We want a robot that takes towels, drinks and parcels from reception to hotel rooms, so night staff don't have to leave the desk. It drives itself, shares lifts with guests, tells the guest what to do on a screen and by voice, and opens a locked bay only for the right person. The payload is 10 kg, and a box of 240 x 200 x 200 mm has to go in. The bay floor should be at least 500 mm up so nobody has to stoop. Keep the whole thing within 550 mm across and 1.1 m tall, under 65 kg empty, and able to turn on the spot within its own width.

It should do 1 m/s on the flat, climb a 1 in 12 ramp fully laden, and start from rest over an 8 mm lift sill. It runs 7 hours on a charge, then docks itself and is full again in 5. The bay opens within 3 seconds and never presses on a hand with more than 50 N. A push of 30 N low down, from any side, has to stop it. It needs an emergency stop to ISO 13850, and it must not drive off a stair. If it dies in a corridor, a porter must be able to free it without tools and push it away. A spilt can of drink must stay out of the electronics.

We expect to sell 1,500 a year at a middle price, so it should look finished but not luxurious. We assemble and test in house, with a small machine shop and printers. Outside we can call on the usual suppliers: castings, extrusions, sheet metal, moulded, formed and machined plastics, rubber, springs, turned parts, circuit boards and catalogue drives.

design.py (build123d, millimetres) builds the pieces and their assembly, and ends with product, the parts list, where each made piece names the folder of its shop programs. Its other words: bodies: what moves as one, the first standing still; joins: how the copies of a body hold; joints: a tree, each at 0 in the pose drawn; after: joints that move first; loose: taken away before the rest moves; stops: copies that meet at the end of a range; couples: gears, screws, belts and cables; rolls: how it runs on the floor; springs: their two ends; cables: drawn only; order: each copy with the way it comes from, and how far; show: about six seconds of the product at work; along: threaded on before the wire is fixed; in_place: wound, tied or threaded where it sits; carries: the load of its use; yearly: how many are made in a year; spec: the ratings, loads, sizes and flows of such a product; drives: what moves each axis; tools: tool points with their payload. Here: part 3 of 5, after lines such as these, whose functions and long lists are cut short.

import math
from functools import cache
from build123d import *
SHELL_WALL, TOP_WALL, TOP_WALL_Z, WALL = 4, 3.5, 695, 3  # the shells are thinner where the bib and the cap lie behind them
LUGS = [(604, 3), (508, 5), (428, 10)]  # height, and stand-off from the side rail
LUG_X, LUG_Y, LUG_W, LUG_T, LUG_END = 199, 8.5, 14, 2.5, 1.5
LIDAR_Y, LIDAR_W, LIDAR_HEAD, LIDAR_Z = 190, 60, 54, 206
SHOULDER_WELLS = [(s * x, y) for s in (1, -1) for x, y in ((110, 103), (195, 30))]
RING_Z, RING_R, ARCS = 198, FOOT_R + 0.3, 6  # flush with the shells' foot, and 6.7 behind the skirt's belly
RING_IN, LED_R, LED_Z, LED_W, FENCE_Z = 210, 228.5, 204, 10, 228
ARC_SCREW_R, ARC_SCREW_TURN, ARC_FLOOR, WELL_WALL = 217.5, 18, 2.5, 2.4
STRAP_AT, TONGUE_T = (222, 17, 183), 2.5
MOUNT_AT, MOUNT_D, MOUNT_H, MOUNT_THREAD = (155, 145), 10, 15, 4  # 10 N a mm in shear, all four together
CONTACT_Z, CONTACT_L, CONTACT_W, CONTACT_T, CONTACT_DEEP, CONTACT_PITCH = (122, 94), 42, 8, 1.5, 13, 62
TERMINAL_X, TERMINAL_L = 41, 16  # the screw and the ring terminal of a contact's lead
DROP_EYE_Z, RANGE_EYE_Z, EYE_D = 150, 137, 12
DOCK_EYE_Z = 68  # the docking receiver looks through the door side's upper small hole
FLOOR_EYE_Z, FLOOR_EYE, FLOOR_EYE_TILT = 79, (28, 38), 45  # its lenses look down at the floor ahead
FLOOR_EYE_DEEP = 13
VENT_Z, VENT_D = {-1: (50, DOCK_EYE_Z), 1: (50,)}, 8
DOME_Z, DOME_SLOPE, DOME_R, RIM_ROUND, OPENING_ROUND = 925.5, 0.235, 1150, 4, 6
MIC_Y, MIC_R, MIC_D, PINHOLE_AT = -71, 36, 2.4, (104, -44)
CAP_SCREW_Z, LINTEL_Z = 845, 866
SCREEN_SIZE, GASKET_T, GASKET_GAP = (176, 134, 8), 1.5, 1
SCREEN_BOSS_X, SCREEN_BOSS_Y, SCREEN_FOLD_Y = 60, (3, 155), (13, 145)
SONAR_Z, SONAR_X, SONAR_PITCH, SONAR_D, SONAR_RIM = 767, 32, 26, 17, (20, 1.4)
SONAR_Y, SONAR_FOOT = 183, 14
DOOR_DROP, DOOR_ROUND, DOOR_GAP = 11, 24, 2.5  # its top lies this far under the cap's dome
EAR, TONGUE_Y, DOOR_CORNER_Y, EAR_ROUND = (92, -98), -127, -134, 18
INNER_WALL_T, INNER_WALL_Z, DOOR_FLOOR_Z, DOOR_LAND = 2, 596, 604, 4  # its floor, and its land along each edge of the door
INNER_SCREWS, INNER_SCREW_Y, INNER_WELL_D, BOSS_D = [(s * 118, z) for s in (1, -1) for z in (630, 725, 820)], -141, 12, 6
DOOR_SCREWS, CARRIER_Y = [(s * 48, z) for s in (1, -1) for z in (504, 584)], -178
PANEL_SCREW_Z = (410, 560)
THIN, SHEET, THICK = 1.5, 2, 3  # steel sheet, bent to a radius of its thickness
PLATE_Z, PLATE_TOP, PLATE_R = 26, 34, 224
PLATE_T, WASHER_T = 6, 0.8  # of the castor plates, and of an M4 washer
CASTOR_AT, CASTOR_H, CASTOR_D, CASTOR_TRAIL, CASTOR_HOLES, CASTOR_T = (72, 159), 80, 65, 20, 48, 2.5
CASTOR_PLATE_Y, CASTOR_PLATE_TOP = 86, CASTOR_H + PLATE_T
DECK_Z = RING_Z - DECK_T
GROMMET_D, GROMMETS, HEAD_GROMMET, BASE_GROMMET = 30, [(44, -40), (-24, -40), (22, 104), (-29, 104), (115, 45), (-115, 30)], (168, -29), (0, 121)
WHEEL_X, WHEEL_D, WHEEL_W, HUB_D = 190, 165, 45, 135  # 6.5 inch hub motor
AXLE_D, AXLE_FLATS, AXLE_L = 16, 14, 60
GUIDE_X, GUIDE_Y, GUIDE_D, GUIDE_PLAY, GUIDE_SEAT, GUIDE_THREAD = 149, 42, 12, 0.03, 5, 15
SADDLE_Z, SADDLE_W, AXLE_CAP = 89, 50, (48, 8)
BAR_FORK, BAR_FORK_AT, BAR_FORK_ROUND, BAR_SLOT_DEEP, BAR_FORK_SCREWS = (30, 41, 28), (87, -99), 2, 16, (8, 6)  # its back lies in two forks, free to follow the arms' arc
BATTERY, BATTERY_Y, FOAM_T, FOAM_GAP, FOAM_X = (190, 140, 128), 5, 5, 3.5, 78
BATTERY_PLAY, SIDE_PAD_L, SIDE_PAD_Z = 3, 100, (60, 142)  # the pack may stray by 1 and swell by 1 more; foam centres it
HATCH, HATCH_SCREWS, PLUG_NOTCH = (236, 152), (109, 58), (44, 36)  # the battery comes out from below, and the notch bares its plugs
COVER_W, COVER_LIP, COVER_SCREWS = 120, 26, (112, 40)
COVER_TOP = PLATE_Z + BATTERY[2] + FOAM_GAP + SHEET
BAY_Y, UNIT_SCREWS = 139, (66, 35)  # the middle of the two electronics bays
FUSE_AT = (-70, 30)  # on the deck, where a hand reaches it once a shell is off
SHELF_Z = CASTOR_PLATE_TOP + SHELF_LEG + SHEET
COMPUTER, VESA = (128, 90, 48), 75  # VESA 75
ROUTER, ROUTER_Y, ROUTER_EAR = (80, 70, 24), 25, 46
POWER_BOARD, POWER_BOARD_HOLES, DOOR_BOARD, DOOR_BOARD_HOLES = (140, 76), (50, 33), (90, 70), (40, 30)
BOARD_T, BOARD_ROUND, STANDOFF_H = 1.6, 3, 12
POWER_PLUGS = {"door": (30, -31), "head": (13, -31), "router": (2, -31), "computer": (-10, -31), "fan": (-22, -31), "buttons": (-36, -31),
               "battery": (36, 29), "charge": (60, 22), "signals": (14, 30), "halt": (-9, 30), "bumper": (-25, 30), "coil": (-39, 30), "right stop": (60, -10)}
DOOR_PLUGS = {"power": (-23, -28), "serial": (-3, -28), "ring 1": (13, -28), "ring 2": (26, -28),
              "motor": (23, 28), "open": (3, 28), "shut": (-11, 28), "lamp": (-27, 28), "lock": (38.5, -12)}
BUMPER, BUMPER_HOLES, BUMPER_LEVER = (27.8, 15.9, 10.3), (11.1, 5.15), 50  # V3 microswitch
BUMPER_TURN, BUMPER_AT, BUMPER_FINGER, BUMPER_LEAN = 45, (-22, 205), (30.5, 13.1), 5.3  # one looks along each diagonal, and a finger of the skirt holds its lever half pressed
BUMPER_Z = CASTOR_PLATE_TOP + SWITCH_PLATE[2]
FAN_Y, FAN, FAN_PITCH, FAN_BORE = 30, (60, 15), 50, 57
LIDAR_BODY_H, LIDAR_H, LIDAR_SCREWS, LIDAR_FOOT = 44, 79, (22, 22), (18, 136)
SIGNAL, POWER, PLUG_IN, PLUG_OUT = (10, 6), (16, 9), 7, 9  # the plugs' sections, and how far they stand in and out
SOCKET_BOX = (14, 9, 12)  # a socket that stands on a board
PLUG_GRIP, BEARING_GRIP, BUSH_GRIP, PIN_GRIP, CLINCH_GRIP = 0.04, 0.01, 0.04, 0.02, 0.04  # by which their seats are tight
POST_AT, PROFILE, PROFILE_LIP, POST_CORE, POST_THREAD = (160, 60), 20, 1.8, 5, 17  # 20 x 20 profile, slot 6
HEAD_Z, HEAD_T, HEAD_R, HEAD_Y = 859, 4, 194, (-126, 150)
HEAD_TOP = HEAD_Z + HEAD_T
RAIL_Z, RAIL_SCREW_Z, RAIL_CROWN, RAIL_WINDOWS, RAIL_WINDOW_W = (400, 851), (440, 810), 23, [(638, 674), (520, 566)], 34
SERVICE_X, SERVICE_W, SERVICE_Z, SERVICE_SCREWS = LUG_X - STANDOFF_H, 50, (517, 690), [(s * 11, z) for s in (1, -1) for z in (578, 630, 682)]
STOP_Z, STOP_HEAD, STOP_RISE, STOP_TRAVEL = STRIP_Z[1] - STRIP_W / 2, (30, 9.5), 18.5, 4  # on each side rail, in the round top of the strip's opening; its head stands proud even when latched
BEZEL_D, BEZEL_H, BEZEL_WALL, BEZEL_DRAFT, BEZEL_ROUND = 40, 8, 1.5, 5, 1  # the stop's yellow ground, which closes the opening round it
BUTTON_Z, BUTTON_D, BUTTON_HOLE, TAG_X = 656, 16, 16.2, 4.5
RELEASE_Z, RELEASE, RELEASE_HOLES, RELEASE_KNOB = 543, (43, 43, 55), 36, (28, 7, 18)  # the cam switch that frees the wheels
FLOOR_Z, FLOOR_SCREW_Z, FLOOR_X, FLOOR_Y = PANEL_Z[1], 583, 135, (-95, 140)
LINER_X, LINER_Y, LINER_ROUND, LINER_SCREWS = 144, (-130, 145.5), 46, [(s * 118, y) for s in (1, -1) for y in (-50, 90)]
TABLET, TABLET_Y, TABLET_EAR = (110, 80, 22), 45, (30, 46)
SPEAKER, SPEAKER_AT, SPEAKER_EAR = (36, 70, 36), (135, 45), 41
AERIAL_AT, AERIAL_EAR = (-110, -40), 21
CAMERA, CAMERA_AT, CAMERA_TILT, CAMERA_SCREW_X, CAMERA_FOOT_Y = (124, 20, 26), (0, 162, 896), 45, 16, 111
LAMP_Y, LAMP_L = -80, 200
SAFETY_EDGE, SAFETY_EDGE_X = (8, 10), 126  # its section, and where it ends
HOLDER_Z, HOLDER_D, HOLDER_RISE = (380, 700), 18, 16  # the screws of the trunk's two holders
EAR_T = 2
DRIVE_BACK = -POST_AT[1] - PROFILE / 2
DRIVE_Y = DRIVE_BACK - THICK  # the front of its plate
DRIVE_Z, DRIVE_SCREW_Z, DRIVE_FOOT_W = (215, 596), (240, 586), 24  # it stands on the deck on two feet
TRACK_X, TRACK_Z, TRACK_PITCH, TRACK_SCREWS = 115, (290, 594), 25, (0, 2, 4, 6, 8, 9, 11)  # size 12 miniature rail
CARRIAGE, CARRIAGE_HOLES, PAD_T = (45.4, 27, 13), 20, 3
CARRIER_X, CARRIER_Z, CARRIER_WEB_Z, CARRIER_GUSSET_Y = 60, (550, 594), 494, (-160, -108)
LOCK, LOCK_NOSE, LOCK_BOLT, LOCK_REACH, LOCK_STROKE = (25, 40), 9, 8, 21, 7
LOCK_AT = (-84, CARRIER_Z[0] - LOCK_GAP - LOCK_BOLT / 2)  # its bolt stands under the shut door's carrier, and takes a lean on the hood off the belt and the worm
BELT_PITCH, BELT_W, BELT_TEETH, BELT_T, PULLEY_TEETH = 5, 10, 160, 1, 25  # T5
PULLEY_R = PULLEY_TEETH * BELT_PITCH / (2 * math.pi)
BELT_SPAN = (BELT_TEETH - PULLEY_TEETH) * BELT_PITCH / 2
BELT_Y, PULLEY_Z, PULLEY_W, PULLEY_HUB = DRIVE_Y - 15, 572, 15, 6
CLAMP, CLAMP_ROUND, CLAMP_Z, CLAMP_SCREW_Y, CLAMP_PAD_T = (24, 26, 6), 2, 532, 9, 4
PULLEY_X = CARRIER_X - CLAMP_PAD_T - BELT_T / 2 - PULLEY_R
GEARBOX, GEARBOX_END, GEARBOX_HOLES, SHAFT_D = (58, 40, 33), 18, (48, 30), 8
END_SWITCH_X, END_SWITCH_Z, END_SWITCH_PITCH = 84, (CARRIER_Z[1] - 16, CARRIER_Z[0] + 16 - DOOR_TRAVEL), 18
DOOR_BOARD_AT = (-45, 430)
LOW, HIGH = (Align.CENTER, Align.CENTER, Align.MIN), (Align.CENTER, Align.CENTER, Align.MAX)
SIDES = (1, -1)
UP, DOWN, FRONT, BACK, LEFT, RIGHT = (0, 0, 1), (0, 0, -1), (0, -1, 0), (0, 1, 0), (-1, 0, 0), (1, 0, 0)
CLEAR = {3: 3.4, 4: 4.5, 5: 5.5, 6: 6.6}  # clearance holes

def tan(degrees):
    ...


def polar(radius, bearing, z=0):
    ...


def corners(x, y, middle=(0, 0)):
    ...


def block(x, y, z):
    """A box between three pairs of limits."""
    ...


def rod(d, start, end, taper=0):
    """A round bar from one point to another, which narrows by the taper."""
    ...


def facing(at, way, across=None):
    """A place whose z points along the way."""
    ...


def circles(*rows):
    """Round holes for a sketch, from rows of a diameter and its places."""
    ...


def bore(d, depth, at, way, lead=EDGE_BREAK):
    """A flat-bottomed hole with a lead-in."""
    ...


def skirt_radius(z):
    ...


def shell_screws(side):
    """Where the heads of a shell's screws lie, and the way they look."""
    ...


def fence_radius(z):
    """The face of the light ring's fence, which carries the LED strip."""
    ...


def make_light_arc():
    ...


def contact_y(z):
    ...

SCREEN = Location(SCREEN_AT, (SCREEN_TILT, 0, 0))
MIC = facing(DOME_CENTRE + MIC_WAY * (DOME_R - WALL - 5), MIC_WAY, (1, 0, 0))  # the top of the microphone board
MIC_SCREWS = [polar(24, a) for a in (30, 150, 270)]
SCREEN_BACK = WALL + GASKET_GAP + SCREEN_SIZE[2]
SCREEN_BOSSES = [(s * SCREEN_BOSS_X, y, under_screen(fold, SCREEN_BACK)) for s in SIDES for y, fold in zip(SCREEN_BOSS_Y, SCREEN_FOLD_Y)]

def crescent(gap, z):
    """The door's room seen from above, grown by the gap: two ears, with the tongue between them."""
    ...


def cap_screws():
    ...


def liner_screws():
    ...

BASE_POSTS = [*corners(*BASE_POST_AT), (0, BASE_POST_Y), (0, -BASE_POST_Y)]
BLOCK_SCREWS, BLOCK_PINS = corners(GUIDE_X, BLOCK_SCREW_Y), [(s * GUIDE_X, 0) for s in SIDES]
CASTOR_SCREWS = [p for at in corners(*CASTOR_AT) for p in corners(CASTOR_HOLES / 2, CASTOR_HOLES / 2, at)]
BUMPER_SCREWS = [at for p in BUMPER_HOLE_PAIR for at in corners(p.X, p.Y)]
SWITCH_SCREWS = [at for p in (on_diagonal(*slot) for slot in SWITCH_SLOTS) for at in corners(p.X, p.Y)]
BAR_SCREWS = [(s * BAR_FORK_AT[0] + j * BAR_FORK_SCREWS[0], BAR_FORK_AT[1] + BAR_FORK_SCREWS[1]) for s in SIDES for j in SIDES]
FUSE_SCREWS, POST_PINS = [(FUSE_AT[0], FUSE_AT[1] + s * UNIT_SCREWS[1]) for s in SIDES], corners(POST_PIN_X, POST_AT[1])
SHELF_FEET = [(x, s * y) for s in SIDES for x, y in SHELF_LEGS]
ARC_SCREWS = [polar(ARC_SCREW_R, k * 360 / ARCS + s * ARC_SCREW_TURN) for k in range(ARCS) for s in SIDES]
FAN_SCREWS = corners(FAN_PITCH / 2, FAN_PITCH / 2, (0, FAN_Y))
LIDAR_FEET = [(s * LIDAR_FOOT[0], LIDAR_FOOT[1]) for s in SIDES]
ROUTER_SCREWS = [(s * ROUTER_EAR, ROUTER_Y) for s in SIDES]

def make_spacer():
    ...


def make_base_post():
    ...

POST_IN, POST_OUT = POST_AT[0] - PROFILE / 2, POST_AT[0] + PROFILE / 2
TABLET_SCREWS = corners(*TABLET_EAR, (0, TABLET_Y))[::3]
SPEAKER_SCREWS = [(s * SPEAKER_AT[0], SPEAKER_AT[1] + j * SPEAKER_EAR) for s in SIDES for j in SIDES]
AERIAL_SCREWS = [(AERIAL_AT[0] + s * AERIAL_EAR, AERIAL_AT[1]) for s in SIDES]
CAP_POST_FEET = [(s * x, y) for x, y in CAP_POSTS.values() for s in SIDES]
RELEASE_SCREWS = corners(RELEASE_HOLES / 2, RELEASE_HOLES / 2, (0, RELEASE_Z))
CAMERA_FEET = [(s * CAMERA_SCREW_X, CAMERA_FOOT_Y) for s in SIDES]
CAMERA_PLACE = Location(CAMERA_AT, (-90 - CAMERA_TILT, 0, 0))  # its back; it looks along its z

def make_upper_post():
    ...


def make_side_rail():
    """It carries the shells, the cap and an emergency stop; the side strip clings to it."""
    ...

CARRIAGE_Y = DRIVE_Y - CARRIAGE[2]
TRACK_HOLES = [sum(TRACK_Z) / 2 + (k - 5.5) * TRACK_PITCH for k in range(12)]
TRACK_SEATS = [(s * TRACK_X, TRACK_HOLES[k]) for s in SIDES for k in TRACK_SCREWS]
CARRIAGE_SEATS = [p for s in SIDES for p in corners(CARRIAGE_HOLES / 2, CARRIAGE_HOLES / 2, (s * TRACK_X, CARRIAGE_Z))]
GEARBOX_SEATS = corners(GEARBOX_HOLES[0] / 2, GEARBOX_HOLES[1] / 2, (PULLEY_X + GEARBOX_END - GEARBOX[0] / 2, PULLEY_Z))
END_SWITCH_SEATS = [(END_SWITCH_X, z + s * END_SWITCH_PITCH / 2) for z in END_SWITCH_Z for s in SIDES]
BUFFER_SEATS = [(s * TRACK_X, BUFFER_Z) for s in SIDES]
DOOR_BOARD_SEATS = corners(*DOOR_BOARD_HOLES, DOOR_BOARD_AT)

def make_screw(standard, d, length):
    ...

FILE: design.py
# ---- Door drive

def make_track():
    with BuildPart() as track:
        Box(TRACK_Z[1] - TRACK_Z[0], 12, 8, align=LOW)
        add([block((-200, 200), (s * 5, s * 6), (4.2, 6)) for s in SIDES], mode=Mode.SUBTRACT)
        with Locations((0, 0, 8)):
            with GridLocations(TRACK_PITCH, 0, len(TRACK_HOLES), 1):
                CounterBoreHole(3.5 / 2, 6 / 2, 4.5)
    return track.part


def make_carriage():
    with BuildPart() as carriage:
        with Locations((0, 0, 3)):
            Box(32.4, CARRIAGE[1], CARRIAGE[2] - 3, align=LOW)
            Box(CARRIAGE[0], CARRIAGE[1] - 1, CARRIAGE[2] - 3.5, align=LOW)
        Box(CARRIAGE[0], 12.2, 8.1, align=LOW, mode=Mode.SUBTRACT)
        add([block((-CARRIAGE[0] / 2, CARRIAGE[0] / 2), (s * 5.1, s * 6.1), (4.3, 5.9)) for s in SIDES])  # the rows of balls
        with Locations(*[(x, y, CARRIAGE[2]) for x, y in corners(CARRIAGE_HOLES / 2, CARRIAGE_HOLES / 2)]):
            Hole(3 / 2, 3.5)
    return carriage.part


def make_gearmotor():
    middle, back, axis = GEARBOX_END - GEARBOX[0] / 2, GEARBOX_END - GEARBOX[0], -GEARBOX[2] / 2
    with BuildPart() as motor:
        with BuildSketch():
            with Locations((middle, 0)):
                RectangleRounded(*GEARBOX[:2], 3)
        extrude(amount=-GEARBOX[2])
        add([rod(13, (0, 0, 0), (0, 0, 1)), rod(31.5, (back, 0, axis), (back - 52, 0, axis)), rod(28, (back - 52, 0, axis), (back - 66, 0, axis))])
        add([rod(SHAFT_D + 0.1, (0, 0, 1), (0, 0, -GEARBOX[2])), *sockets("Gearmotor")], mode=Mode.SUBTRACT)
        with Locations(*corners(GEARBOX_HOLES[0] / 2, GEARBOX_HOLES[1] / 2, (middle, 0))):
            Hole(4 / 2, 6)
    return motor.part


def make_gearmotor_shaft():
    with BuildPart() as shaft:
        add(rod(SHAFT_D, (0, 0, -GEARBOX[2]), (0, 0, 15)))
        chamfer(shaft.edges().filter_by(GeomType.CIRCLE), 0.4)
        add(block((SHAFT_D / 2 - 1, SHAFT_D), (-5, 5), (3, 15)), mode=Mode.SUBTRACT)
    return shaft.part


def toothed_wheel():
    """A T5 pulley between two flanges, about its middle plane."""
    tip = PULLEY_R - 0.42
    with BuildSketch() as groove:
        Polygon((0.3, 1.75), (-1.95, 0.95), (-1.95, -0.95), (0.3, -1.75), align=None)
    with BuildPart() as wheel:
        with BuildSketch():
            Circle(tip - 0.1)
            with PolarLocations(tip, PULLEY_TEETH):
                add(groove.sketch, mode=Mode.SUBTRACT)
        extrude(amount=PULLEY_W / 2, both=True)
        add([rod(44, (0, 0, s * PULLEY_W / 2), (0, 0, s * (PULLEY_W / 2 - 1.5))) for s in SIDES])
    return wheel.part


SET_SCREW_Z = -(PULLEY_W + PULLEY_HUB) / 2


def make_pulley():
    with BuildPart() as pulley:
        add([toothed_wheel(), rod(28, (0, 0, -PULLEY_W / 2), (0, 0, -PULLEY_W / 2 - PULLEY_HUB))])
        Hole(SHAFT_D / 2)
        add(rod(4, (0, 0, SET_SCREW_Z), (14, 0, SET_SCREW_Z)), mode=Mode.SUBTRACT)
    return pulley.part


def make_idler():
    with BuildPart() as idler:
        add(toothed_wheel())
        add([*bore(16 - BEARING_GRIP, PULLEY_W / 2 + 5, (0, 0, -PULLEY_W / 2), UP), rod(13, (0, 0, 0), (0, 0, PULLEY_W))], mode=Mode.SUBTRACT)
    return idler.part


def belt_point(along, out):
    """The point so far along the loop and outside its pitch line."""
    half, r = BELT_TEETH * BELT_PITCH / 2, PULLEY_R + out
    lap, along = divmod(along, half)
    turn = max(along - BELT_SPAN, 0) / PULLEY_R
    x, y = min(along, BELT_SPAN) + r * math.sin(turn), r * math.cos(turn)
    return (BELT_SPAN - x, -y) if lap % 2 else (x, y)


def make_belt():
    tooth = [(-1.325, -0.5), (-0.888, -1.7), (0.888, -1.7), (1.325, -0.5)]
    with BuildPart() as belt:
        with BuildSketch():
            with Locations((BELT_SPAN / 2, 0)):
                SlotCenterToCenter(BELT_SPAN, 2 * PULLEY_R + BELT_T)
            Polygon(*[belt_point((k + 0.5) * BELT_PITCH + u, h) for k in range(BELT_TEETH) for u, h in tooth], align=None, mode=Mode.SUBTRACT)
        extrude(amount=BELT_W / 2, both=True)
    return belt.part


def make_door_lock():
    with BuildPart() as lock:
        add([rod(LOCK[0], (0, 0, 0), (0, 0, -LOCK[1])), rod(BUTTON_D, (0, 0, 0), (0, 0, LOCK_NOSE))])
        Box(LOCK_BOLT + 0.1, LOCK_BOLT + 0.1, 2 * LOCK_NOSE, mode=Mode.SUBTRACT)
        add(rod(14.1, (0, 0, -LOCK_NOSE), (0, 0, -LOCK_REACH - LOCK_STROKE)), mode=Mode.SUBTRACT)
    return lock.part


def make_lock_bolt():
    with BuildPart() as bolt:
        Box(LOCK_BOLT, LOCK_BOLT, 2 * LOCK_REACH)
        chamfer(bolt.edges().group_by(Axis.Z)[-1], 1)
        add(rod(14, (0, 0, -LOCK_NOSE), (0, 0, -LOCK_REACH)))
    return bolt.part


def make_end_switch():
    with BuildPart() as switch:
        Box(10, END_SWITCH_PITCH + 8, 5, align=LOW)
        Box(10, 10, CARRIAGE[2] - 2, align=LOW)
        with Locations(*[(0, s * END_SWITCH_PITCH / 2) for s in SIDES]):
            Hole(3.2 / 2)
    return switch.part


# ---- Electric units; each socket is a place, the way it looks, and its size

def row(y, z, way, **places):
    return {name: ((x, y, z), way, SIGNAL) for name, x in places.items()}


PORTS = {
    "Battery": {"out": ((-7, BATTERY[1] / 2, 24), BACK, POWER), "data": ((10, BATTERY[1] / 2, 24), BACK, SIGNAL)},
    "Fuse block": {"in": ((-14, -9, 20), LEFT, POWER), "drives": ((-14, 9, 20), LEFT, POWER), "board": ((0, 29, 20), BACK, POWER)},
    "Contactor": {"in": ((-16, 12, 20), LEFT, POWER), "out": ((-16, -12, 20), LEFT, POWER), "coil": ((0, 27, 20), BACK, SIGNAL)},
    "Brake relay": {"phases": ((14, -14, 20), RIGHT, POWER), "release": ((14, 14, 20), RIGHT, POWER), "coil": ((0, -29, 20), FRONT, SIGNAL)},
    "Release switch": {"phases": ((0, -RELEASE[1] / 2, 12), FRONT, POWER), "stop": ((0, RELEASE[1] / 2, 40), BACK, SIGNAL)},
    "Servo driver": {"power": ((-58, -22, 20), LEFT, POWER), "left": ((-58, 16, 20), LEFT, POWER), "right": ((58, 16, 20), RIGHT, POWER),
                     "phases": ((58, -22, 20), RIGHT, POWER), "halt": ((58, -3, 20), RIGHT, SIGNAL), "can": ((-30, -48.5, 16), FRONT, SIGNAL),
                     "brake": ((40, 48.5, 16), BACK, SIGNAL)},
    "Computer": {**row(COMPUTER[1] / 2, 38, BACK, power=-54, skirt=-40, lidar=-24, router=0, signals=16, door=32, camera=44, head=56),
                 **row(-COMPUTER[1] / 2, 22, FRONT, dock=-46, can=-30, drop=36, battery=54)},
    "Router": {**row(-ROUTER[1] / 2, 6.5, FRONT, lan=0), **row(ROUTER[1] / 2, 12, BACK, power=2, aerial=24)},
    "Lidar": row(-LIDAR_W / 2, LIDAR_SCREWS[1], FRONT, data=0),
    "Gearmotor": {"lead": ((GEARBOX_END - GEARBOX[0] - 66, 0, -GEARBOX[2] / 2), LEFT, SIGNAL)},
    "Screen computer": {**{name: ((s * TABLET[0] / 2, y, 12), (s, 0, 0), SIGNAL) for name, s, y in (("power", 1, -28), ("lan", 1, -13), ("right", 1, 20), ("left", -1, 20))},
                        **row(-TABLET[1] / 2, 12, FRONT, microphones=-12, screen=8), **row(TABLET[1] / 2, 12, BACK, sonar_right=45, sonar_left=-45)},
    "Depth camera": {"data": ((CAMERA[0] / 2, 0, 10), RIGHT, SIGNAL)},
    "Screen": row(-20, -SOCKET_BOX[1] / 2, FRONT, data=0),
    "Microphone array": row(12, -BOARD_T - SOCKET_BOX[1] / 2, BACK, data=0),
    "Ultrasonic sensor": row(-4, -BOARD_T - SOCKET_BOX[1] / 2, FRONT, data=SONAR_PITCH / 2),
}
UNIT_AT = {
    "Battery": Pos(0, BATTERY_Y, PLATE_Z), "Fuse block": Pos(*FUSE_AT, RING_Z), "Brake relay": Pos(UNIT_SCREWS[0], BAY_Y, CASTOR_PLATE_TOP), "Contactor": Pos(-UNIT_SCREWS[0], BAY_Y, CASTOR_PLATE_TOP),
    "Servo driver": Pos(0, -BAY_Y, CASTOR_PLATE_TOP), "Computer": Pos(0, -BAY_Y, SHELF_Z), "Router": Pos(0, ROUTER_Y, COVER_TOP), "Lidar": Pos(0, LIDAR_Y, LIDAR_Z),
    "Gearmotor": facing((PULLEY_X, DRIVE_BACK, PULLEY_Z), FRONT, RIGHT), "Screen computer": Pos(0, TABLET_Y, HEAD_TOP), "Depth camera": CAMERA_PLACE,
    "Screen": SCREEN * Pos(0, 0, -SCREEN_BACK), "Microphone array": MIC, "Release switch": facing((SHEET + RELEASE[2] - SERVICE_X, 0, RELEASE_Z), LEFT, FRONT),
}


def mouth(at, way):
    return facing(at, way, Vector(UP).cross(Vector(way)))


def plug_body(size, start, end):
    """A plug's section has one corner cut off, so that it goes in one way only."""
    with BuildPart() as body:
        with BuildSketch(Plane.XY.offset(start)) as section:
            Rectangle(*size)
            chamfer(section.vertices().sort_by_distance((*size, 0))[0], 2)
        extrude(amount=end - start)
    return body.part


def sockets(unit):
    return [plug_body([side - PLUG_GRIP for side in size], -PLUG_IN, 0).moved(mouth(at, way)) for at, way, size in PORTS[unit].values()]


def socket_box(unit):
    """The one socket on the back of a screen or a small board."""
    at, way, _ = PORTS[unit]["data"]
    with BuildPart() as box:
        with Locations(mouth(at, way)):
            Box(*SOCKET_BOX, align=HIGH)
        add(sockets(unit), mode=Mode.SUBTRACT)
    return box.part


def make_plug(size):
    with BuildPart() as plug:
        add(plug_body(size, -PLUG_IN, 0))
        chamfer(plug.edges().group_by(Axis.Z)[0], 0.4)
        Box(size[0] + 1, size[1] + 1, PLUG_OUT, align=LOW)
    return plug.part


def unit_case(size, unit=None, ears=(), d=3, fins=0):
    """A closed case with its sockets, its screw ears and the fins of its top."""
    with BuildPart() as case:
        with BuildSketch():
            RectangleRounded(*size[:2], 3)
        extrude(amount=size[2])
        if ears:
            with BuildSketch():
                RectangleRounded(*(max(size[k], 2 * max(abs(p[k]) for p in ears) + 2.5 * d + 1) for k in (0, 1)), 3)
                add(circles((CLEAR[d], ears)), mode=Mode.SUBTRACT)
            extrude(amount=EAR_T)
        if fins:
            with Locations((0, 0, size[2])):
                with GridLocations(8, 0, fins, 1):
                    Box(5, size[1], 4, align=HIGH, mode=Mode.SUBTRACT)
        if unit:
            add(sockets(unit), mode=Mode.SUBTRACT)
    return case.part


UNIT_EARS = [(0, s * UNIT_SCREWS[1]) for s in SIDES]


def make_battery():
    with BuildPart() as battery:
        add(unit_case(BATTERY, "Battery"))
        fillet(battery.edges().group_by(Axis.Z)[-1], 2.5)
    return battery.part


def make_fuse_block():
    return unit_case((28, 58, 32), "Fuse block", UNIT_EARS, 4)


def make_contactor():
    return unit_case((32, 54, 36), "Contactor", UNIT_EARS, 4)


def make_brake_relay():
    return unit_case((28, 58, 32), "Brake relay", UNIT_EARS, 4)


def make_release_switch():
    with BuildPart() as switch:
        add(unit_case(RELEASE, "Release switch"))
        with Locations((0, 0, RELEASE[2])):
            Hole(6 / 2, 10)
            with GridLocations(RELEASE_HOLES, RELEASE_HOLES, 2, 2):
                Hole(4 / 2, 8)
    return switch.part


def make_release_knob():
    with BuildPart() as knob:
        with BuildSketch():
            SlotOverall(RELEASE_KNOB[0] - 1, RELEASE_KNOB[1])
        extrude(amount=RELEASE_KNOB[2])
        add([rod(RELEASE_KNOB[0], (0, 0, 0), (0, 0, 5)), rod(6, (0, 0, 0), (0, 0, -10))])
    return knob.part


def make_servo_driver():
    return unit_case((116, 97, 31), "Servo driver", corners(*UNIT_SCREWS), 4, fins=13)


def make_computer():
    with BuildPart() as computer:
        add(unit_case(COMPUTER, "Computer", fins=15))
        add([rod(4, (x, y, 0), (x, y, 6)) for x, y in corners(VESA / 2, VESA / 2)], mode=Mode.SUBTRACT)
    return computer.part


def make_router():
    return unit_case(ROUTER, "Router", [(s * ROUTER_EAR, 0) for s in SIDES])


def make_screen_computer():
    return unit_case(TABLET, "Screen computer", corners(*TABLET_EAR)[::3], fins=11)


def make_speaker():
    with BuildPart() as speaker:
        add(unit_case(SPEAKER, ears=[(0, s * SPEAKER_EAR) for s in SIDES]))
        add([rod(30, (0, s * 17, SPEAKER[2]), (0, s * 17, SPEAKER[2] - 5), 62) for s in SIDES], mode=Mode.SUBTRACT)
    return speaker.part


def make_aerial():
    return unit_case((30, 30, 20), ears=[(s * AERIAL_EAR, 0) for s in SIDES])


def make_lidar():
    with BuildPart() as lidar:
        add(unit_case((LIDAR_W, LIDAR_W, LIDAR_BODY_H), "Lidar"))
        with Locations((0, 0, LIDAR_BODY_H)):
            Cone(LIDAR_HEAD / 2 - 4, LIDAR_HEAD / 2, LIDAR_H - LIDAR_BODY_H - 5, align=LOW)
        with Locations((0, 0, LIDAR_H)):
            Cylinder(LIDAR_HEAD / 2, 5, align=HIGH)
        for x, y in corners(LIDAR_W / 2 - 5, LIDAR_W / 2 - 5):  # the sunk screws of its lid
            add(rod(5.5, (x, y, LIDAR_BODY_H), (x, y, LIDAR_BODY_H - 2)), mode=Mode.SUBTRACT)
            add(rod(4.5, (x, y, LIDAR_BODY_H - 2), (x, y, LIDAR_BODY_H - 0.5), 20))
        add([rod(3, (s * LIDAR_SCREWS[0], -LIDAR_W / 2, LIDAR_SCREWS[1]), (s * LIDAR_SCREWS[0], 6 - LIDAR_W / 2, LIDAR_SCREWS[1])) for s in SIDES], mode=Mode.SUBTRACT)
    return lidar.part


def make_depth_camera():
    with BuildPart() as camera:
        add(unit_case(CAMERA, "Depth camera"))
        add([rod(7, (x, 0, CAMERA[2]), (x, 0, CAMERA[2] - 1)) for x in (-40, -12, 12, 40)], mode=Mode.SUBTRACT)
        add([rod(3, (s * CAMERA_SCREW_X, 0, 0), (s * CAMERA_SCREW_X, 0, 6)) for s in SIDES], mode=Mode.SUBTRACT)
    return camera.part


def make_screen():
    with BuildPart() as screen:
        add([unit_case(SCREEN_SIZE), socket_box("Screen")])
        add([rod(3, (s * SCREEN_BOSS_X, 0, 0), (s * SCREEN_BOSS_X, 0, 5.5)) for s in SIDES], mode=Mode.SUBTRACT)
    return screen.part


def make_microphones():
    with BuildPart() as board:
        Cylinder(MIC_R + 5, BOARD_T, align=HIGH)
        for at in (Vector(), *(polar(MIC_R, a) for a in range(0, 360, 60))):  # their boots reach the cap
            with Locations(at):
                Cylinder(3, 5 - (at.length + 3) ** 2 / (2 * DOME_R), align=LOW)
                Cylinder(MIC_D / 2, 5, align=LOW, mode=Mode.SUBTRACT)
        add(socket_box("Microphone array"))
        with Locations(*MIC_SCREWS):
            Hole(2.4 / 2)
    return board.part


def make_sonar():
    with BuildPart() as sonar:
        add([block((-23, 23), (-SONAR_FOOT - 4, 10), (-BOARD_T, 0)), socket_box("Ultrasonic sensor")])
        with Locations(*[(s * SONAR_PITCH / 2, 0) for s in SIDES]):
            Cylinder(SONAR_D / 2 - 0.5, 12, align=LOW)
        add([rod(13, (s * SONAR_PITCH / 2, 0, 12), (s * SONAR_PITCH / 2, 0, 11)) for s in SIDES], mode=Mode.SUBTRACT)
        with Locations((0, -SONAR_FOOT)):
            Hole(2.4 / 2)
    return sonar.part


def make_eye(d=EYE_D):
    with BuildPart() as eye:
        add([rod(d - 0.1, (0, 0, -0.4), (0, 0, -WALL - 0.4)), rod(d + 4, (0, 0, -WALL - 0.4), (0, 0, -15))])
    return eye.part


def make_floor_sensor():
    low, high = (skirt_radius(FLOOR_EYE_Z + s * FLOOR_EYE[1] / 2) - skirt_radius(FLOOR_EYE_Z) for s in (-1, 1))
    with BuildPart() as sensor:
        with BuildSketch():
            RectangleRounded(FLOOR_EYE[0] - 0.1, FLOOR_EYE[1] - 0.1, 2)
        extrude(amount=FLOOR_EYE_DEEP, both=True)
        split(bisect_by=Plane((0, 0, -0.8), z_dir=(0, (low - high) / FLOOR_EYE[1], 1)), keep=Keep.BOTTOM)
        eave = Plane((0, 2, -10), RIGHT, Vector(UP).rotate(Axis.X, FLOOR_EYE_TILT))  # the roof of its notch, which holds the lenses
        with BuildSketch(Plane.YZ):
            Polygon(*[(p.Y, p.Z) for p in (eave.origin, eave.origin + eave.y_dir * 20, Vector(0, -20, 2))], align=None)
        extrude(amount=FLOOR_EYE[0] / 2 - 2, both=True, mode=Mode.SUBTRACT)
        with BuildSketch(eave):
            add(circles((8, [(s * 6, 8) for s in SIDES])))
        extrude(amount=-1, mode=Mode.SUBTRACT)
    return sensor.part


def make_bumper_switch():
    length, height, thick = BUMPER
    with BuildPart() as switch:
        with BuildSketch():
            RectangleRounded(length, height, 1)
            add(circles((3.1, [(s * BUMPER_HOLES[0], -s * BUMPER_HOLES[1]) for s in SIDES])), mode=Mode.SUBTRACT)
        extrude(amount=thick)
        with Locations((0, 0, thick / 2)):  # terminals, hinge and plunger
            add([block((-9.25, -8.75), (0, -height / 2 - 7.5), (-2.4, 2.4)), *(block((0, length / 2 + 7.5), (y - 0.25, y + 0.25), (-2.4, 2.4)) for y in (4.5, -1.5))])
            add([block((-13, -10), (7, 9.15), (-thick / 2, thick / 2)), rod(3, (6.3, 7, 0), (6.3, 10.35, 0))])
        with Locations(Location((-11.5, 8.2, thick / 2), (0, 0, BUMPER_LEAN))):
            add(block((0, BUMPER_LEVER), (0.4, 0.9), (-2.2, 2.2)))
    return switch.part


def make_fan_frame():
    with BuildPart() as frame:
        with BuildSketch():
            RectangleRounded(FAN[0], FAN[0], 4)
            add(circles((FAN_BORE, [(0, 0)]), (4.3, corners(FAN_PITCH / 2, FAN_PITCH / 2))), mode=Mode.SUBTRACT)
        extrude(amount=FAN[1])
        with BuildSketch():
            Circle(14.5)
            with PolarLocations(21.5, 3, -90):
                Rectangle(16, 4)
        extrude(amount=2.4)
    return frame.part


def make_fan_rotor():
    with BuildPart() as rotor:
        add(rod(29, (0, 0, 2.4), (0, 0, FAN[1] - 0.5)))
        with Locations((0, 0, 8.6)):
            with PolarLocations(19.6, 7):
                Box(13.6, 15, 1, rotation=(42, 0, 0))
    return rotor.part


def make_switch_body(collar, height, tags):
    """A switch for a 16 mm panel hole, with its solder tags."""
    with BuildPart() as body:
        add([rod(collar, (0, 0, 0), (0, 0, height)), rod(BUTTON_D, (0, 0, 0), (0, 0, -12)), rod(BUTTON_D - 2, (0, 0, -12), (0, 0, -27))])
        with Locations((0, 0, -27)):
            with GridLocations(2 * TAG_X / (tags - 1), 0, tags, 1):
                Box(0.5, 2.8, 6, align=HIGH)
        add(rod(12, (0, 0, height), (0, 0, height - 5)), mode=Mode.SUBTRACT)
    return body.part


def make_stop_head():
    under = STOP_RISE - STOP_HEAD[1]
    with BuildPart() as head:
        add(rod(STOP_HEAD[0], (0, 0, under), (0, 0, STOP_RISE)))
        fillet(head.edges().group_by(Axis.Z)[-1], 5)
        add(rod(12, (0, 0, STOP_TRAVEL - 1), (0, 0, under)))
    return head.part


def make_button():
    return rod(12, (0, 0, -0.5), (0, 0, 2.3))


def make_ring_strip():
    with BuildPart() as strip:
        with BuildSketch(Plane.XZ.rotated((0, 0, -179))):
            inner = [(fence_radius(z), z) for z in (LED_Z, LED_Z + LED_W)]
            Polygon(*inner, *[(r + 0.6, z) for r, z in inner[::-1]], align=None)
        revolve(axis=Axis.Z, revolution_arc=178)
        with Locations((0, 0, LED_Z + LED_W / 2)):
            with PolarLocations(LED_R + 1, 30, -177, 180):
                Box(1.6, 5, 5)
    return strip.part


def make_bay_lamp():
    with BuildPart() as lamp:
        Box(LAMP_L, LED_W, 1, align=HIGH)
        with GridLocations(20, 0, 9, 1):
            Box(5, 5, 2.4, align=HIGH)
    return lamp.part


# ================================================================ Where the copies sit

def seats(places, z, way=UP):
    return [((p[0], p[1], z), way) for p in map(tuple, places)]


def on_drive(places, y, way=FRONT):
    return [((x, y, z), way) for x, z in places]


def carried(place, points, way):
    """Seats that are given in a unit's own frame."""
    return [((place * Pos(p)).position, Vector(way).transform(Matrix(place.wrapped.Transformation()), is_direction=True)) for p in points]


def lifted(rows, by):
    return [(Vector(at) + Vector(way) * by, way) for at, way in rows]


HALVES = [Rot(0, 0, 0), Rot(0, 0, 180)]  # the +x side, then the -x side
RODS = [(s * GUIDE_X, j * GUIDE_Y) for s in SIDES for j in SIDES]
WHEELS = [half * facing((WHEEL_X, 0, WHEEL_D / 2), RIGHT, BACK) for half in HALVES]
CASTORS = [Pos(x, y, CASTOR_H) for x, y in corners(*CASTOR_AT)]
AXLE_TOP = (WHEEL_D + AXLE_FLATS) / 2
BELT = facing((PULLEY_X, BELT_Y, PULLEY_Z), FRONT, DOWN)
PULLEY = BELT * Rot(0, 0, 12.75 * 360 / PULLEY_TEETH)
IDLER = BELT * Pos(BELT_SPAN, 0, 0) * Rot(0, 0, 0.25 * 360 / PULLEY_TEETH)
POWER_BOARD_AT = Pos(0, BAY_Y, SHELF_Z - SHEET + STANDOFF_H)
DOOR_BOARD_PLACE = facing((DOOR_BOARD_AT[0], DRIVE_Y + STANDOFF_H, DOOR_BOARD_AT[1]), BACK, LEFT)
SONARS = [facing((s * SONAR_X, SONAR_Y, SONAR_Z), BACK, LEFT) for s in SIDES]
EYES = [facing((0, side * skirt_radius(z), z), (0, side, 0)) for side, z in ((-1, DROP_EYE_Z), (1, RANGE_EYE_Z))]
FLOOR_SENSOR = facing((0, skirt_radius(FLOOR_EYE_Z), FLOOR_EYE_Z), BACK, LEFT)
DOCKING_SENSOR = facing((0, -skirt_radius(DOCK_EYE_Z - VENT_D / 2), DOCK_EYE_Z), FRONT)
BUMPER_PAIR = [Rot(0, 0, -BUMPER_TURN) * Pos(*BUMPER_AT, BUMPER_Z), Rot(0, 0, BUMPER_TURN) * facing((-BUMPER_AT[0], BUMPER_AT[1], BUMPER_Z + BUMPER[2]), DOWN, LEFT)]
BUMPERS = BUMPER_PAIR + [HALVES[1] * place for place in BUMPER_PAIR[::-1]]  # right and left on the sensor side, then on the door side
TERMINALS = [facing((TERMINAL_X, contact_y(z) + CONTACT_DEEP, z), BACK, RIGHT) for z in CONTACT_Z]
SWITCHES = [facing((-x, 0, z), LEFT, BACK) for x, z in ((LUG_X + BEZEL_WALL, STOP_Z), (SERVICE_X, BUTTON_Z))]
SWITCHES += [facing((LUG_X + BEZEL_WALL, 0, STOP_Z), RIGHT, BACK)]  # the left stop, the power button, then the right stop
LOCK_PLACE = facing((LOCK_AT[0], DRIVE_BACK, LOCK_AT[1]), FRONT, RIGHT)
PANEL_NUTS = [place * Pos(0, 0, -panel - 3) for place, panel in zip(SWITCHES, (BEZEL_WALL + SHEET, SHEET, BEZEL_WALL + SHEET))] + [LOCK_PLACE * Pos(0, 0, THICK)]
SIDE_PADS = [((s * (BATTERY[0] / 2 + FOAM_GAP), BATTERY_Y, z), (-s, 0, 0)) for s in SIDES for z in SIDE_PAD_Z]

SIDE_PADS += [((0, BATTERY_Y + s * (BATTERY[1] / 2 + FOAM_GAP), SIDE_PAD_Z[1]), (0, -s, 0)) for s in SIDES]
SERVICE_POSTS = [((-LUG_X, y, z), RIGHT) for y, z in SERVICE_SCREWS]
LUG_POSTS = {off: [((s * LUG_X, j * LUG_Y, z), (s, 0, 0)) for s in SIDES for j in SIDES] for z, off in LUGS}
STANDOFFS = seats(corners(*POWER_BOARD_HOLES, (0, BAY_Y)), SHELF_Z - SHEET) + on_drive(DOOR_BOARD_SEATS, DRIVE_Y, BACK)
CLINCHED = {  # the small press-in nuts of each sheet
    "Battery cover-1": seats(ROUTER_SCREWS, COVER_TOP - SHEET, DOWN),
    "Floor plate-1": seats(LINER_SCREWS, FLOOR_Z - SHEET, DOWN),
    **{f"Side rail-{n}": [((s * (LUG_X - SHEET), j * LUG_Y, CAP_SCREW_Z), (-s, 0, 0)) for j in SIDES] for n, s in enumerate(SIDES, 1)},
}
SLOTS = {  # the hammer nuts, on the faces of the upper posts
    "floor": [((s * POST_IN, j * POST_AT[1], FLOOR_SCREW_Z), (-s, 0, 0)) for s in SIDES for j in SIDES],
    "drive": on_drive([(s * POST_AT[0], z) for s in SIDES for z in DRIVE_SCREW_Z], DRIVE_BACK),
    "panel": on_drive([(s * POST_AT[0], z) for s in SIDES for z in PANEL_SCREW_Z], DRIVE_BACK),
    "rail": [((s * POST_OUT, j * POST_AT[1], z), (s, 0, 0)) for s in SIDES for j in SIDES for z in RAIL_SCREW_Z],
    "holder": [((POST_AT[0], PROFILE / 2 - POST_AT[1], z), BACK) for z in HOLDER_Z],
}
UNITS = [(unit, 1, place) for unit, place in UNIT_AT.items()] + [("Ultrasonic sensor", n, place) for n, place in enumerate(SONARS, 1)]
PLUGS = {size: [(unit, n, place * mouth(at, way)) for unit, n, place in UNITS for at, way, kind in PORTS[unit].values() if kind == size] for size in (SIGNAL, POWER)}

SOCKET, BUTTON, FLUSH, TAPPING, WAFER = "ISO4762", "ISO7380", "ISO10642", "TAPPING", "WAFER"
SCREWS = {
    # The machine screws have a thread-locking patch
    "Rod screw": (FLUSH, 6, 20, [seat for p in RODS for seat in seats([p], PLATE_TOP, DOWN) + seats([p], DECK_Z)]),
    "Axle screw": (SOCKET, 6, 20, seats(BLOCK_SCREWS, AXLE_TOP + AXLE_CAP[1])),
    "Block screw": (SOCKET, 6, 20, seats(BLOCK_SCREWS, PLATE_Z, DOWN)),
    "Castor screw": (BUTTON, 6, 8, seats(CASTOR_SCREWS, CASTOR_H - CASTOR_T, DOWN)),
    "Base post screw": (SOCKET, 6, 70, seats(BASE_POSTS, PLATE_Z, DOWN)),
    "Cover screw": (BUTTON, 5, 8, seats(corners(*COVER_SCREWS, (0, BATTERY_Y)), PLATE_TOP + SHEET)),
    "Hatch screw": (BUTTON, 5, 10, seats(corners(*HATCH_SCREWS, (0, BATTERY_Y)), PLATE_Z - THICK, DOWN)),
    "Router screw": (BUTTON, 3, 6, seats(ROUTER_SCREWS, COVER_TOP + EAR_T)),
    "Unit screw": (BUTTON, 4, 6, seats([p for s in SIDES for p in corners(*UNIT_SCREWS, (0, s * BAY_Y))], CASTOR_PLATE_TOP + EAR_T) + seats(FUSE_SCREWS, RING_Z + EAR_T)),
    "Fork screw": (BUTTON, 5, 50, seats(BAR_SCREWS, PLATE_TOP + BAR_FORK[1])),
    "Bumper screw": (SOCKET, 3, 14, seats(BUMPER_SCREWS, BUMPER_Z + BUMPER[2])),
    "Switch plate screw": (BUTTON, 4, 10, seats(SWITCH_SCREWS, BUMPER_Z + WASHER_T)),
    "Computer screw": (BUTTON, 4, 6, seats(corners(VESA / 2, VESA / 2, (0, -BAY_Y)), SHELF_Z - SHEET, DOWN)),
    "Board screw": (BUTTON, 3, 6, lifted(STANDOFFS, STANDOFF_H + BOARD_T)),
    "Shelf screw": (BUTTON, 4, 8, seats(SHELF_FEET, SHELF_Z)),
    "Post foot screw": (SOCKET, 6, 20, seats(corners(*POST_AT), DECK_Z, DOWN)),
    "Deck screw": (BUTTON, 6, 16, seats(BASE_POSTS + BLOCK_SCREWS, RING_Z)),
    "Lidar screw": (BUTTON, 3, 6, on_drive([(s * LIDAR_SCREWS[0], LIDAR_Z + LIDAR_SCREWS[1]) for s in SIDES], LIDAR_Y - LIDAR_W / 2 - SHEET)),
    "Lidar foot screw": (BUTTON, 4, 6, seats(LIDAR_FEET, RING_Z + SHEET)),
    "Fan screw": (BUTTON, 4, 20, seats(FAN_SCREWS, RING_Z + FAN[1])),
    "Contact screw": (TAPPING, 2.9, 9.5, [((s * CONTACT_PITCH / 2, contact_y(z) + CONTACT_DEEP, z), BACK) for z in CONTACT_Z for s in SIDES]),
    "Terminal screw": (BUTTON, 3, 5, [seat for place in TERMINALS for seat in carried(place, [(0, 0, WASHER_T)], UP)]),
    "Mount top screw": (BUTTON, 4, 6, seats(corners(*MOUNT_AT), PLATE_TOP + MOUNT_H + TONGUE_T)),
    "Mount foot screw": (BUTTON, 4, 12, seats(corners(*MOUNT_AT), PLATE_Z - WASHER_T, DOWN)),
    "Strap screw": (BUTTON, 3, 6, seats(corners(*STRAP_AT[:2]), STRAP_AT[2], DOWN)),
    "Arc screw": (BUTTON, 4, 8, seats(ARC_SCREWS, RING_Z + ARC_FLOOR)),
    "Shoulder screw": (BUTTON, 4, 8, seats(SHOULDER_WELLS, RING_Z + WELL_WALL)),
    "Floor screw": (BUTTON, 4, 6, lifted(SLOTS["floor"], SHEET)),
    "Service screw": (BUTTON, 3, 6, lifted(SERVICE_POSTS, STANDOFF_H + SHEET)),
    "Release screw": (BUTTON, 4, 8, [((-SERVICE_X, y, z), LEFT) for y, z in RELEASE_SCREWS]),
    "Side rail screw": (BUTTON, 4, 6, lifted(SLOTS["rail"], SHEET)),
    "Holder screw": (BUTTON, 4, 8, lifted(SLOTS["holder"], THICK)),
    "Liner screw": (FLUSH, 3, 8, liner_screws()),
    "Track screw": (SOCKET, 3, 8, on_drive(TRACK_SEATS, DRIVE_Y - 3.5)),
    "Gearbox screw": (BUTTON, 4, 8, on_drive(GEARBOX_SEATS, DRIVE_Y)),
    "Set screw": ("ISO4026", 4, 8, carried(PULLEY, [(SHAFT_D / 2 - 1 + 8, 0, SET_SCREW_Z)], RIGHT)),
    "Idler screw": (SOCKET, 5, 35, carried(IDLER, [(0, 0, 5)], UP)),
    "End stop screw": (BUTTON, 3, 8, on_drive(END_SWITCH_SEATS + BUFFER_SEATS, DRIVE_Y - 5)),
    "Carriage screw": (BUTTON, 3, 6, on_drive(CARRIAGE_SEATS, CARRIAGE_Y - THICK)),
    "Clamp screw": (SOCKET, 3, 16, [((CARRIER_X - CLAMP_PAD_T - BELT_T - CLAMP[2], BELT_Y + s * CLAMP_SCREW_Y, CLAMP_Z), LEFT) for s in SIDES]),
    "Drive screw": (BUTTON, 4, 8, lifted(SLOTS["drive"], THICK)),
    "Inner wall screw": (TAPPING, 2.9, 9.5, on_drive(INNER_SCREWS, INNER_SCREW_Y + INNER_WALL_T, BACK)),
    "Door screw": (BUTTON, 4, 8, on_drive(DOOR_SCREWS, CARRIER_Y - WELL_WALL)),
    "Panel screw": (BUTTON, 4, 10, lifted(SLOTS["panel"], THICK + WALL)),
    "Head screw": (BUTTON, 6, 16, seats(corners(*POST_AT), HEAD_TOP)),
    "Camera screw": (BUTTON, 3, 6, carried(CAMERA_PLACE, [(s * CAMERA_SCREW_X, 0, -SHEET) for s in SIDES], DOWN)),
    "Head unit screw": (BUTTON, 3, 6, seats(TABLET_SCREWS + SPEAKER_SCREWS + AERIAL_SCREWS + CAMERA_FEET, HEAD_TOP + EAR_T)),
    "Sonar screw": (TAPPING, 2.2, 6.5, on_drive([(s * SONAR_X, SONAR_Z - SONAR_FOOT) for s in SIDES], SONAR_Y - BOARD_T)),
    "Cap post screw": (BUTTON, 4, 10, seats(CAP_POST_FEET, HEAD_Z, DOWN)),
    "Screen screw": (BUTTON, 3, 6, carried(SCREEN, [(s * SCREEN_BOSS_X, 0, -SCREEN_BACK - THIN) for s in SIDES], DOWN)),
    "Screen bracket screw": (TAPPING, 2.9, 9.5, [((x, y, z - THIN), DOWN) for x, y, z in SCREEN_BOSSES]),
    "Microphone screw": (TAPPING, 2.2, 6.5, carried(MIC, [p - Vector(0, 0, BOARD_T) for p in MIC_SCREWS], DOWN)),
    "Cap screw": (FLUSH, 3, 8, cap_screws()),
    "Shell screw": (WAFER, 4, 8, shell_screws(-1) + shell_screws(1)),
}


def screws(name):
    *size, places = SCREWS[name]
    return [facing(at, way) * make_screw(*size) for at, way in places]


# ================================================================ Harness

def plug(unit, port, place=None):
    at, way, _ = PORTS[unit][port]
    return carried(place or UNIT_AT[unit], [Vector(at) + Vector(way) * PLUG_OUT], way)[0]


def on_power(port):
    return carried(POWER_BOARD_AT, [(*POWER_PLUGS[port], BOARD_T)], UP)[0]


def on_door(port):
    return carried(DOOR_BOARD_PLACE, [(*DOOR_PLUGS[port], BOARD_T)], UP)[0]


def trunk(k, *heights):
    """Five cables climb side by side beside the right post on the door side."""
    lane = polar(6.5, 72 * k)
    return [(HEAD_GROMMET[0] + lane.X, HEAD_GROMMET[1] + lane.Y, z) for z in heights]


def lead(d, start, *via, end, colour="black", rides=None):
    """A cable in straight runs and round bends; a coordinate that is None stays as it was. With rides, its first two bends move with that body."""
    bend, points = 3.3 * d, [Vector(start[0])]
    for p in via:
        points.append(Vector(*(a if b is None else b for a, b in zip(points[-1], p))))
    points.append(Vector(end[0]))
    ways = [(b - a).normalized() for a, b in zip(points, points[1:])]
    stations = [(points[0], Vector(start[1]))]
    for corner, a, b in zip(points[1:], ways, ways[1:]):
        back = bend * tan(a.get_angle(b) / 2)
        stations += [(corner - a * back, a), (corner + b * back, b)]
    stations.append((points[-1], -Vector(end[1])))
    return {"d": d, "finish": f"{colour} rubber", "through": [[rides if rides and k < 5 else "frame", [*at], [*way]] for k, (at, way) in enumerate(stations)]}


def pair(d, apart, start, *via, end):
    """A red and a black wire side by side."""
    def shifted(p, s):
        return tuple(None if v is None else v + s * a / 2 for v, a in zip(p, apart))

    def on_face(at, way, s):
        return Vector(shifted(at, s)) - Vector(way) * (s * Vector(way).dot(Vector(apart)) / 2), way

    return [lead(d, on_face(*start, s), *(shifted(p, s) for p in via), end=on_face(*end, s), colour=colour) for s, colour in zip(SIDES, ("red", "black"))]


def harness():
    """The leads to the skirt, the sensor shell and the cap have a loop as long as that cover's way off."""
    _, twin, low = None, (3.6, 3.6, 3.6), CASTOR_PLATE_TOP + 20
    common, closed = ([carried(place, [(x, y, BUMPER[2] / 2)], way)[0] for place in BUMPERS] for x, y, way in ((-9, -15.45, FRONT), (21.4, 4.5, RIGHT)))
    ahead = lambda port, by=8: tuple(port[0] + port[1] * by)
    beside = lambda port, x, y=0: (port[0] + Vector(x, y), port[1])
    to_bumper = lambda x: [(math.copysign(45, x), _, _), (POWER_PLUGS["bumper"][0] + x, 191.5, _), (_, _, 165), (_, 169, _)]
    tag = lambda k, s: carried(SWITCHES[k], [(s * (TAG_X + 0.25), 0, -30)], (s, 0, 0))[0]
    ring_end = lambda side: ((-LED_R - 2, side * 8, LED_Z + LED_W - 2), UP)
    edge_back = crescent(DOOR_GAP + 0.5 + SAFETY_EDGE[0], 0).bounding_box().max.Y
    fuse_x, fuse_y = GROMMETS[-1]
    return [
        *pair(4.5, twin, plug("Battery", "out"), (-4, BASE_GROMMET[1], _), (_, _, low + 4), (-40, 84, _), (fuse_x, _, _), (_, fuse_y - 5.5, _), (_, _, 218), end=plug("Fuse block", "in")),
        *pair(4.5, twin, plug("Fuse block", "drives"), (fuse_x, fuse_y + 5.5, _), (_, _, 140), (-112, 151, _), (_, _, low), end=plug("Contactor", "in")),
        *pair(4.5, twin, plug("Contactor", "out"), (-124, _, _), (_, -161, _), end=plug("Servo driver", "power")),
        *[lead(6, ((s * (WHEEL_X - AXLE_L + 10), 0, WHEEL_D / 2), (-s, 0, 0)), (s * 109, _, _), (_, _, 148), (_, -123, _), (_, _, low), end=plug("Servo driver", side), rides=f"{side} slider")
          for s, side in zip(SIDES, ("right", "left"))],
        lead(8, plug("Servo driver", "phases"), (122, _, _), (_, 125, _), end=plug("Brake relay", "phases")),
        lead(5, plug("Fuse block", "board"), (_, 99, _), (-29, _, _), (_, _, 180), (_, 140, _), (36, 168, _), end=on_power("battery"), colour="red"),
        lead(3, plug("Contactor", "coil"), (_, 196, _), (_, _, 165), (-39, 169, _), end=on_power("coil"), colour="yellow"),
        lead(3, plug("Brake relay", "coil"), (_, 86, _), (103.5, _, 102), (_, -71, _), (40, _, _), end=plug("Servo driver", "brake"), colour="yellow"),
        lead(8, plug("Brake relay", "release"), (116, _, _), (_, _, 170), (_, 45, _), (_, _, 300), (-142, 0, 440), end=plug("Release switch", "phases")),
        lead(3, plug("Servo driver", "halt"), (96, _, _), (124, -130, 119), (_, 166, _), (100, 184, _), (20, _, _), (-9, 191.5, _), (_, _, 165), (_, 169, _), end=on_power("halt"), colour="yellow"),
        lead(2, common[0], ahead(common[0]), (96, 160, 94), (_, 184, _), *to_bumper(0), end=on_power("bumper"), colour="yellow"),
        *[lead(2, common[k], ahead(common[k], 14), (s * 130, 112, 92), (_, 80, 116), (_, -80, _), (_, -112, 92), ahead(common[k + 2], 14), end=common[k + 2], colour="yellow") for k, s in enumerate(SIDES)],
        *[lead(2, closed[k], ahead(closed[k]), (_, _, 109), (s * 108, 184, _), *to_bumper(2.5 * s), end=beside(on_power("bumper"), 2.5 * s), colour="yellow") for k, s in enumerate(SIDES)],
        *[lead(2, closed[k], ahead(closed[k]), (s * 130, -112, 122), (_, 168, _), (s * 108, 184, 114), *to_bumper(5 * s), end=beside(on_power("bumper"), 5 * s), colour="yellow") for k, s in enumerate(SIDES, 2)],
        lead(2, common[2], ahead(common[2], 14), (_, -84, 92), (-ahead(common[2], 14)[0], _, _), ahead(common[3], 14), end=common[3], colour="yellow"),
        *[lead(4, carried(place, [(TERMINAL_L, 0, 2.1)], RIGHT)[0], (80, -212, 150 - 5 * s), (123, -172, _), (_, 170, _), (84, 200, 172 - 4 * s), (60 + 2.5 * s, _, _), (_, 161, _),
               end=beside(on_power("charge"), 2.5 * s), colour=colour) for s, place, colour in zip((-1, 1), TERMINALS, ("red", "black"))],
        lead(3, plug("Battery", "data"), (6, BASE_GROMMET[1], _), (_, _, 120), (40, 84, _), (103.5, _, _), (_, -208, _), (54, _, _), (_, _, 150), end=plug("Computer", "battery"), colour="grey"),
        lead(4, on_power("computer"), (_, _, 166), (_, 80, _), (-54, _, _), end=plug("Computer", "power")),
        lead(3, on_power("signals"), (_, _, 172), (62, 120, _), (_, -10, _), (16, -62, 164), (_, -72, 166), end=plug("Computer", "signals"), colour="grey"),
        lead(4, on_power("router"), (_, _, 171.5), end=plug("Router", "power")),
        *pair(1.4, (2.5, 0, 0), on_power("fan"), (_, _, 206), end=((-22, FAN_Y + FAN[0] / 2, 206), BACK)),
        lead(5, on_power("buttons"), (_, _, 240), (-136, 70, _), (_, 26, _), (tag(0, 1)[0].X, _, 320), (_, _, STOP_Z), end=tag(0, 1), colour="yellow"),
        lead(3, tag(0, -1), (_, -16, _), (tag(1, -1)[0].X, _, BUTTON_Z), end=tag(1, -1), colour="yellow"),
        lead(4, on_power("right stop"), (_, _, 158), (115, _, _), (_, 36, _), (_, _, 250), (tag(2, 1)[0].X, 26, 330), (_, _, STOP_Z), end=tag(2, 1), colour="yellow"),
        lead(3, tag(1, 1), (_, 16, _), (_, _, 625), (-170, 0, 595), end=plug("Release switch", "stop"), colour="yellow"),
        lead(5, on_power("door"), (_, _, 240), (-22, -20, _), (_, _, 402), end=on_door("power")),
        lead(4, on_power("head"), (_, _, 226), *trunk(0, 226, 875), (88, -36, _), (_, 17, _), end=plug("Screen computer", "power")),
        lead(3, plug("Router", "aerial"), (_, 97, _), (_, _, 218), *trunk(2, 218, 884), (-60, AERIAL_AT[1], 877), end=((AERIAL_AT[0] + 15, AERIAL_AT[1], 877), RIGHT), colour="grey"),
        lead(4, plug("Computer", "router"), (_, -76, _), (_, -62, 183), (_, -42, _), (_, -28, 166), end=plug("Router", "lan"), colour="blue"),
        lead(3, plug("Computer", "can"), (_, -208, _), (_, _, low - 4), end=plug("Servo driver", "can"), colour="grey"),
        lead(3, plug("Computer", "dock"), (_, -208, _), (_, _, 184), (-140, -170, _), (_, _, 162), (-60, -218, 170), (0, -233, 100), end=((0, -233, DOCK_EYE_Z + VENT_D / 2 + 2), UP), colour="grey"),
        lead(3, plug("Computer", "drop"), (_, -208, _), (_, _, 184), (140, -170, _), (_, _, 162), (60, -218, 170), (0, -220, 178), (_, _, DROP_EYE_Z), end=carried(EYES[0], [(0, 0, -15)], DOWN)[0], colour="grey"),
        lead(3, plug("Computer", "skirt"), (_, -72, _), (-93, -30, 176), (_, 84, _), (-112, 110, _), (_, 180, _), (-170, 130, _), (_, _, RANGE_EYE_Z), (-60, 212, _), (0, 222, _),
             end=carried(EYES[1], [(0, 0, -15)], DOWN)[0], colour="grey"),
        lead(3, ((0, 238, RANGE_EYE_Z - EYE_D / 2 - 2), DOWN), end=((0, 238, FLOOR_EYE_Z + FLOOR_EYE[1] / 2), UP), colour="grey"),
        lead(4, plug("Computer", "lidar"), (_, -40, _), (_, _, 228), (0, 110, _), end=plug("Lidar", "data"), colour="grey"),
        lead(4, plug("Computer", "door"), (_, -75, _), (37, -40, _), (_, _, 300), (-42, -34, 360), (_, _, 402), end=on_door("serial"), colour="grey"),
        lead(4, plug("Computer", "camera"), (_, -34, _), (_, _, 211), *trunk(1, 211, 889), (100, -12, _), (_, 120, _), (90, 169.1, _), end=plug("Depth camera", "data"), colour="grey"),
        lead(4, plug("Computer", "head"), (_, -75, _), (50, -42, _), (_, _, 232), *trunk(3, 232, 875), (100, -16, _), (_, 32, _), end=plug("Screen computer", "lan"), colour="blue"),
        lead(4, on_door("motor"), (_, -30, _), (-102, _, _), (_, -53.5, PULLEY_Z), end=plug("Gearmotor", "lead")),
        lead(3, on_door("lock"), (_, -16, _), (LOCK_AT[0], _, LOCK_AT[1]), end=carried(LOCK_PLACE, [(0, 0, -LOCK[1])], DOWN)[0]),
        *[lead(3, on_door(port), (_, y, _), (END_SWITCH_X, _, _), (_, _, z), end=((END_SWITCH_X, DRIVE_Y, z), BACK), colour="grey") for port, y, z in zip(("shut", "open"), (-28, -20), END_SWITCH_Z)],
        *[lead(4, on_door(port), (_, y, _), (_, _, 240), (-130, side * 8, _), (-LED_R - 2, _, _), end=ring_end(side), colour="white") for port, y, side in (("ring 1", -14, 1), ("ring 2", -30, -1))],
        lead(4, on_door("lamp"), (_, -42, _), (_, _, 490), (120, -42, _), *trunk(4, 490, 882), (LAMP_L / 2 - 6, LAMP_Y, _), end=((LAMP_L / 2 - 6, LAMP_Y, HEAD_Z), UP), colour="white"),
        lead(2, ((EAR[0], LAMP_Y, HEAD_Z - 1), DOWN), (_, _, HEAD_Z - 8), end=((EAR[0], edge_back, HEAD_Z - 8), BACK), colour="yellow"),
        *[lead(3, plug("Screen computer", side), end=((s * (SPEAKER_AT[0] - SPEAKER[0] / 2), 65, 875), (-s, 0, 0))) for s, side in zip(SIDES, ("right", "left"))],
        *[lead(3, plug("Screen computer", f"sonar_{side}"), (_, 156, _), (_, _, 625), (*tuple((sonar := plug("Ultrasonic sensor", "data", place))[0])[:2], _), end=sonar, colour="grey")
          for side, place in zip(("right", "left"), SONARS)],
        lead(3, plug("Screen computer", "microphones"), (_, -18, _), (-100, _, _), (_, _, 903), (0, -28, 905), end=plug("Microphone array", "data"), colour="grey"),
        lead(3, plug("Screen computer", "screen"), (_, -18, _), (75, _, _), (_, _, 905), (0, 20, 913), end=plug("Screen", "data"), colour="grey"),
    ]


if __name__ == "__main__":
    light_arc, side_rail, upper_post, base_post, spacer = make_light_arc(), make_side_rail(), make_upper_post(), make_base_post(), make_spacer()
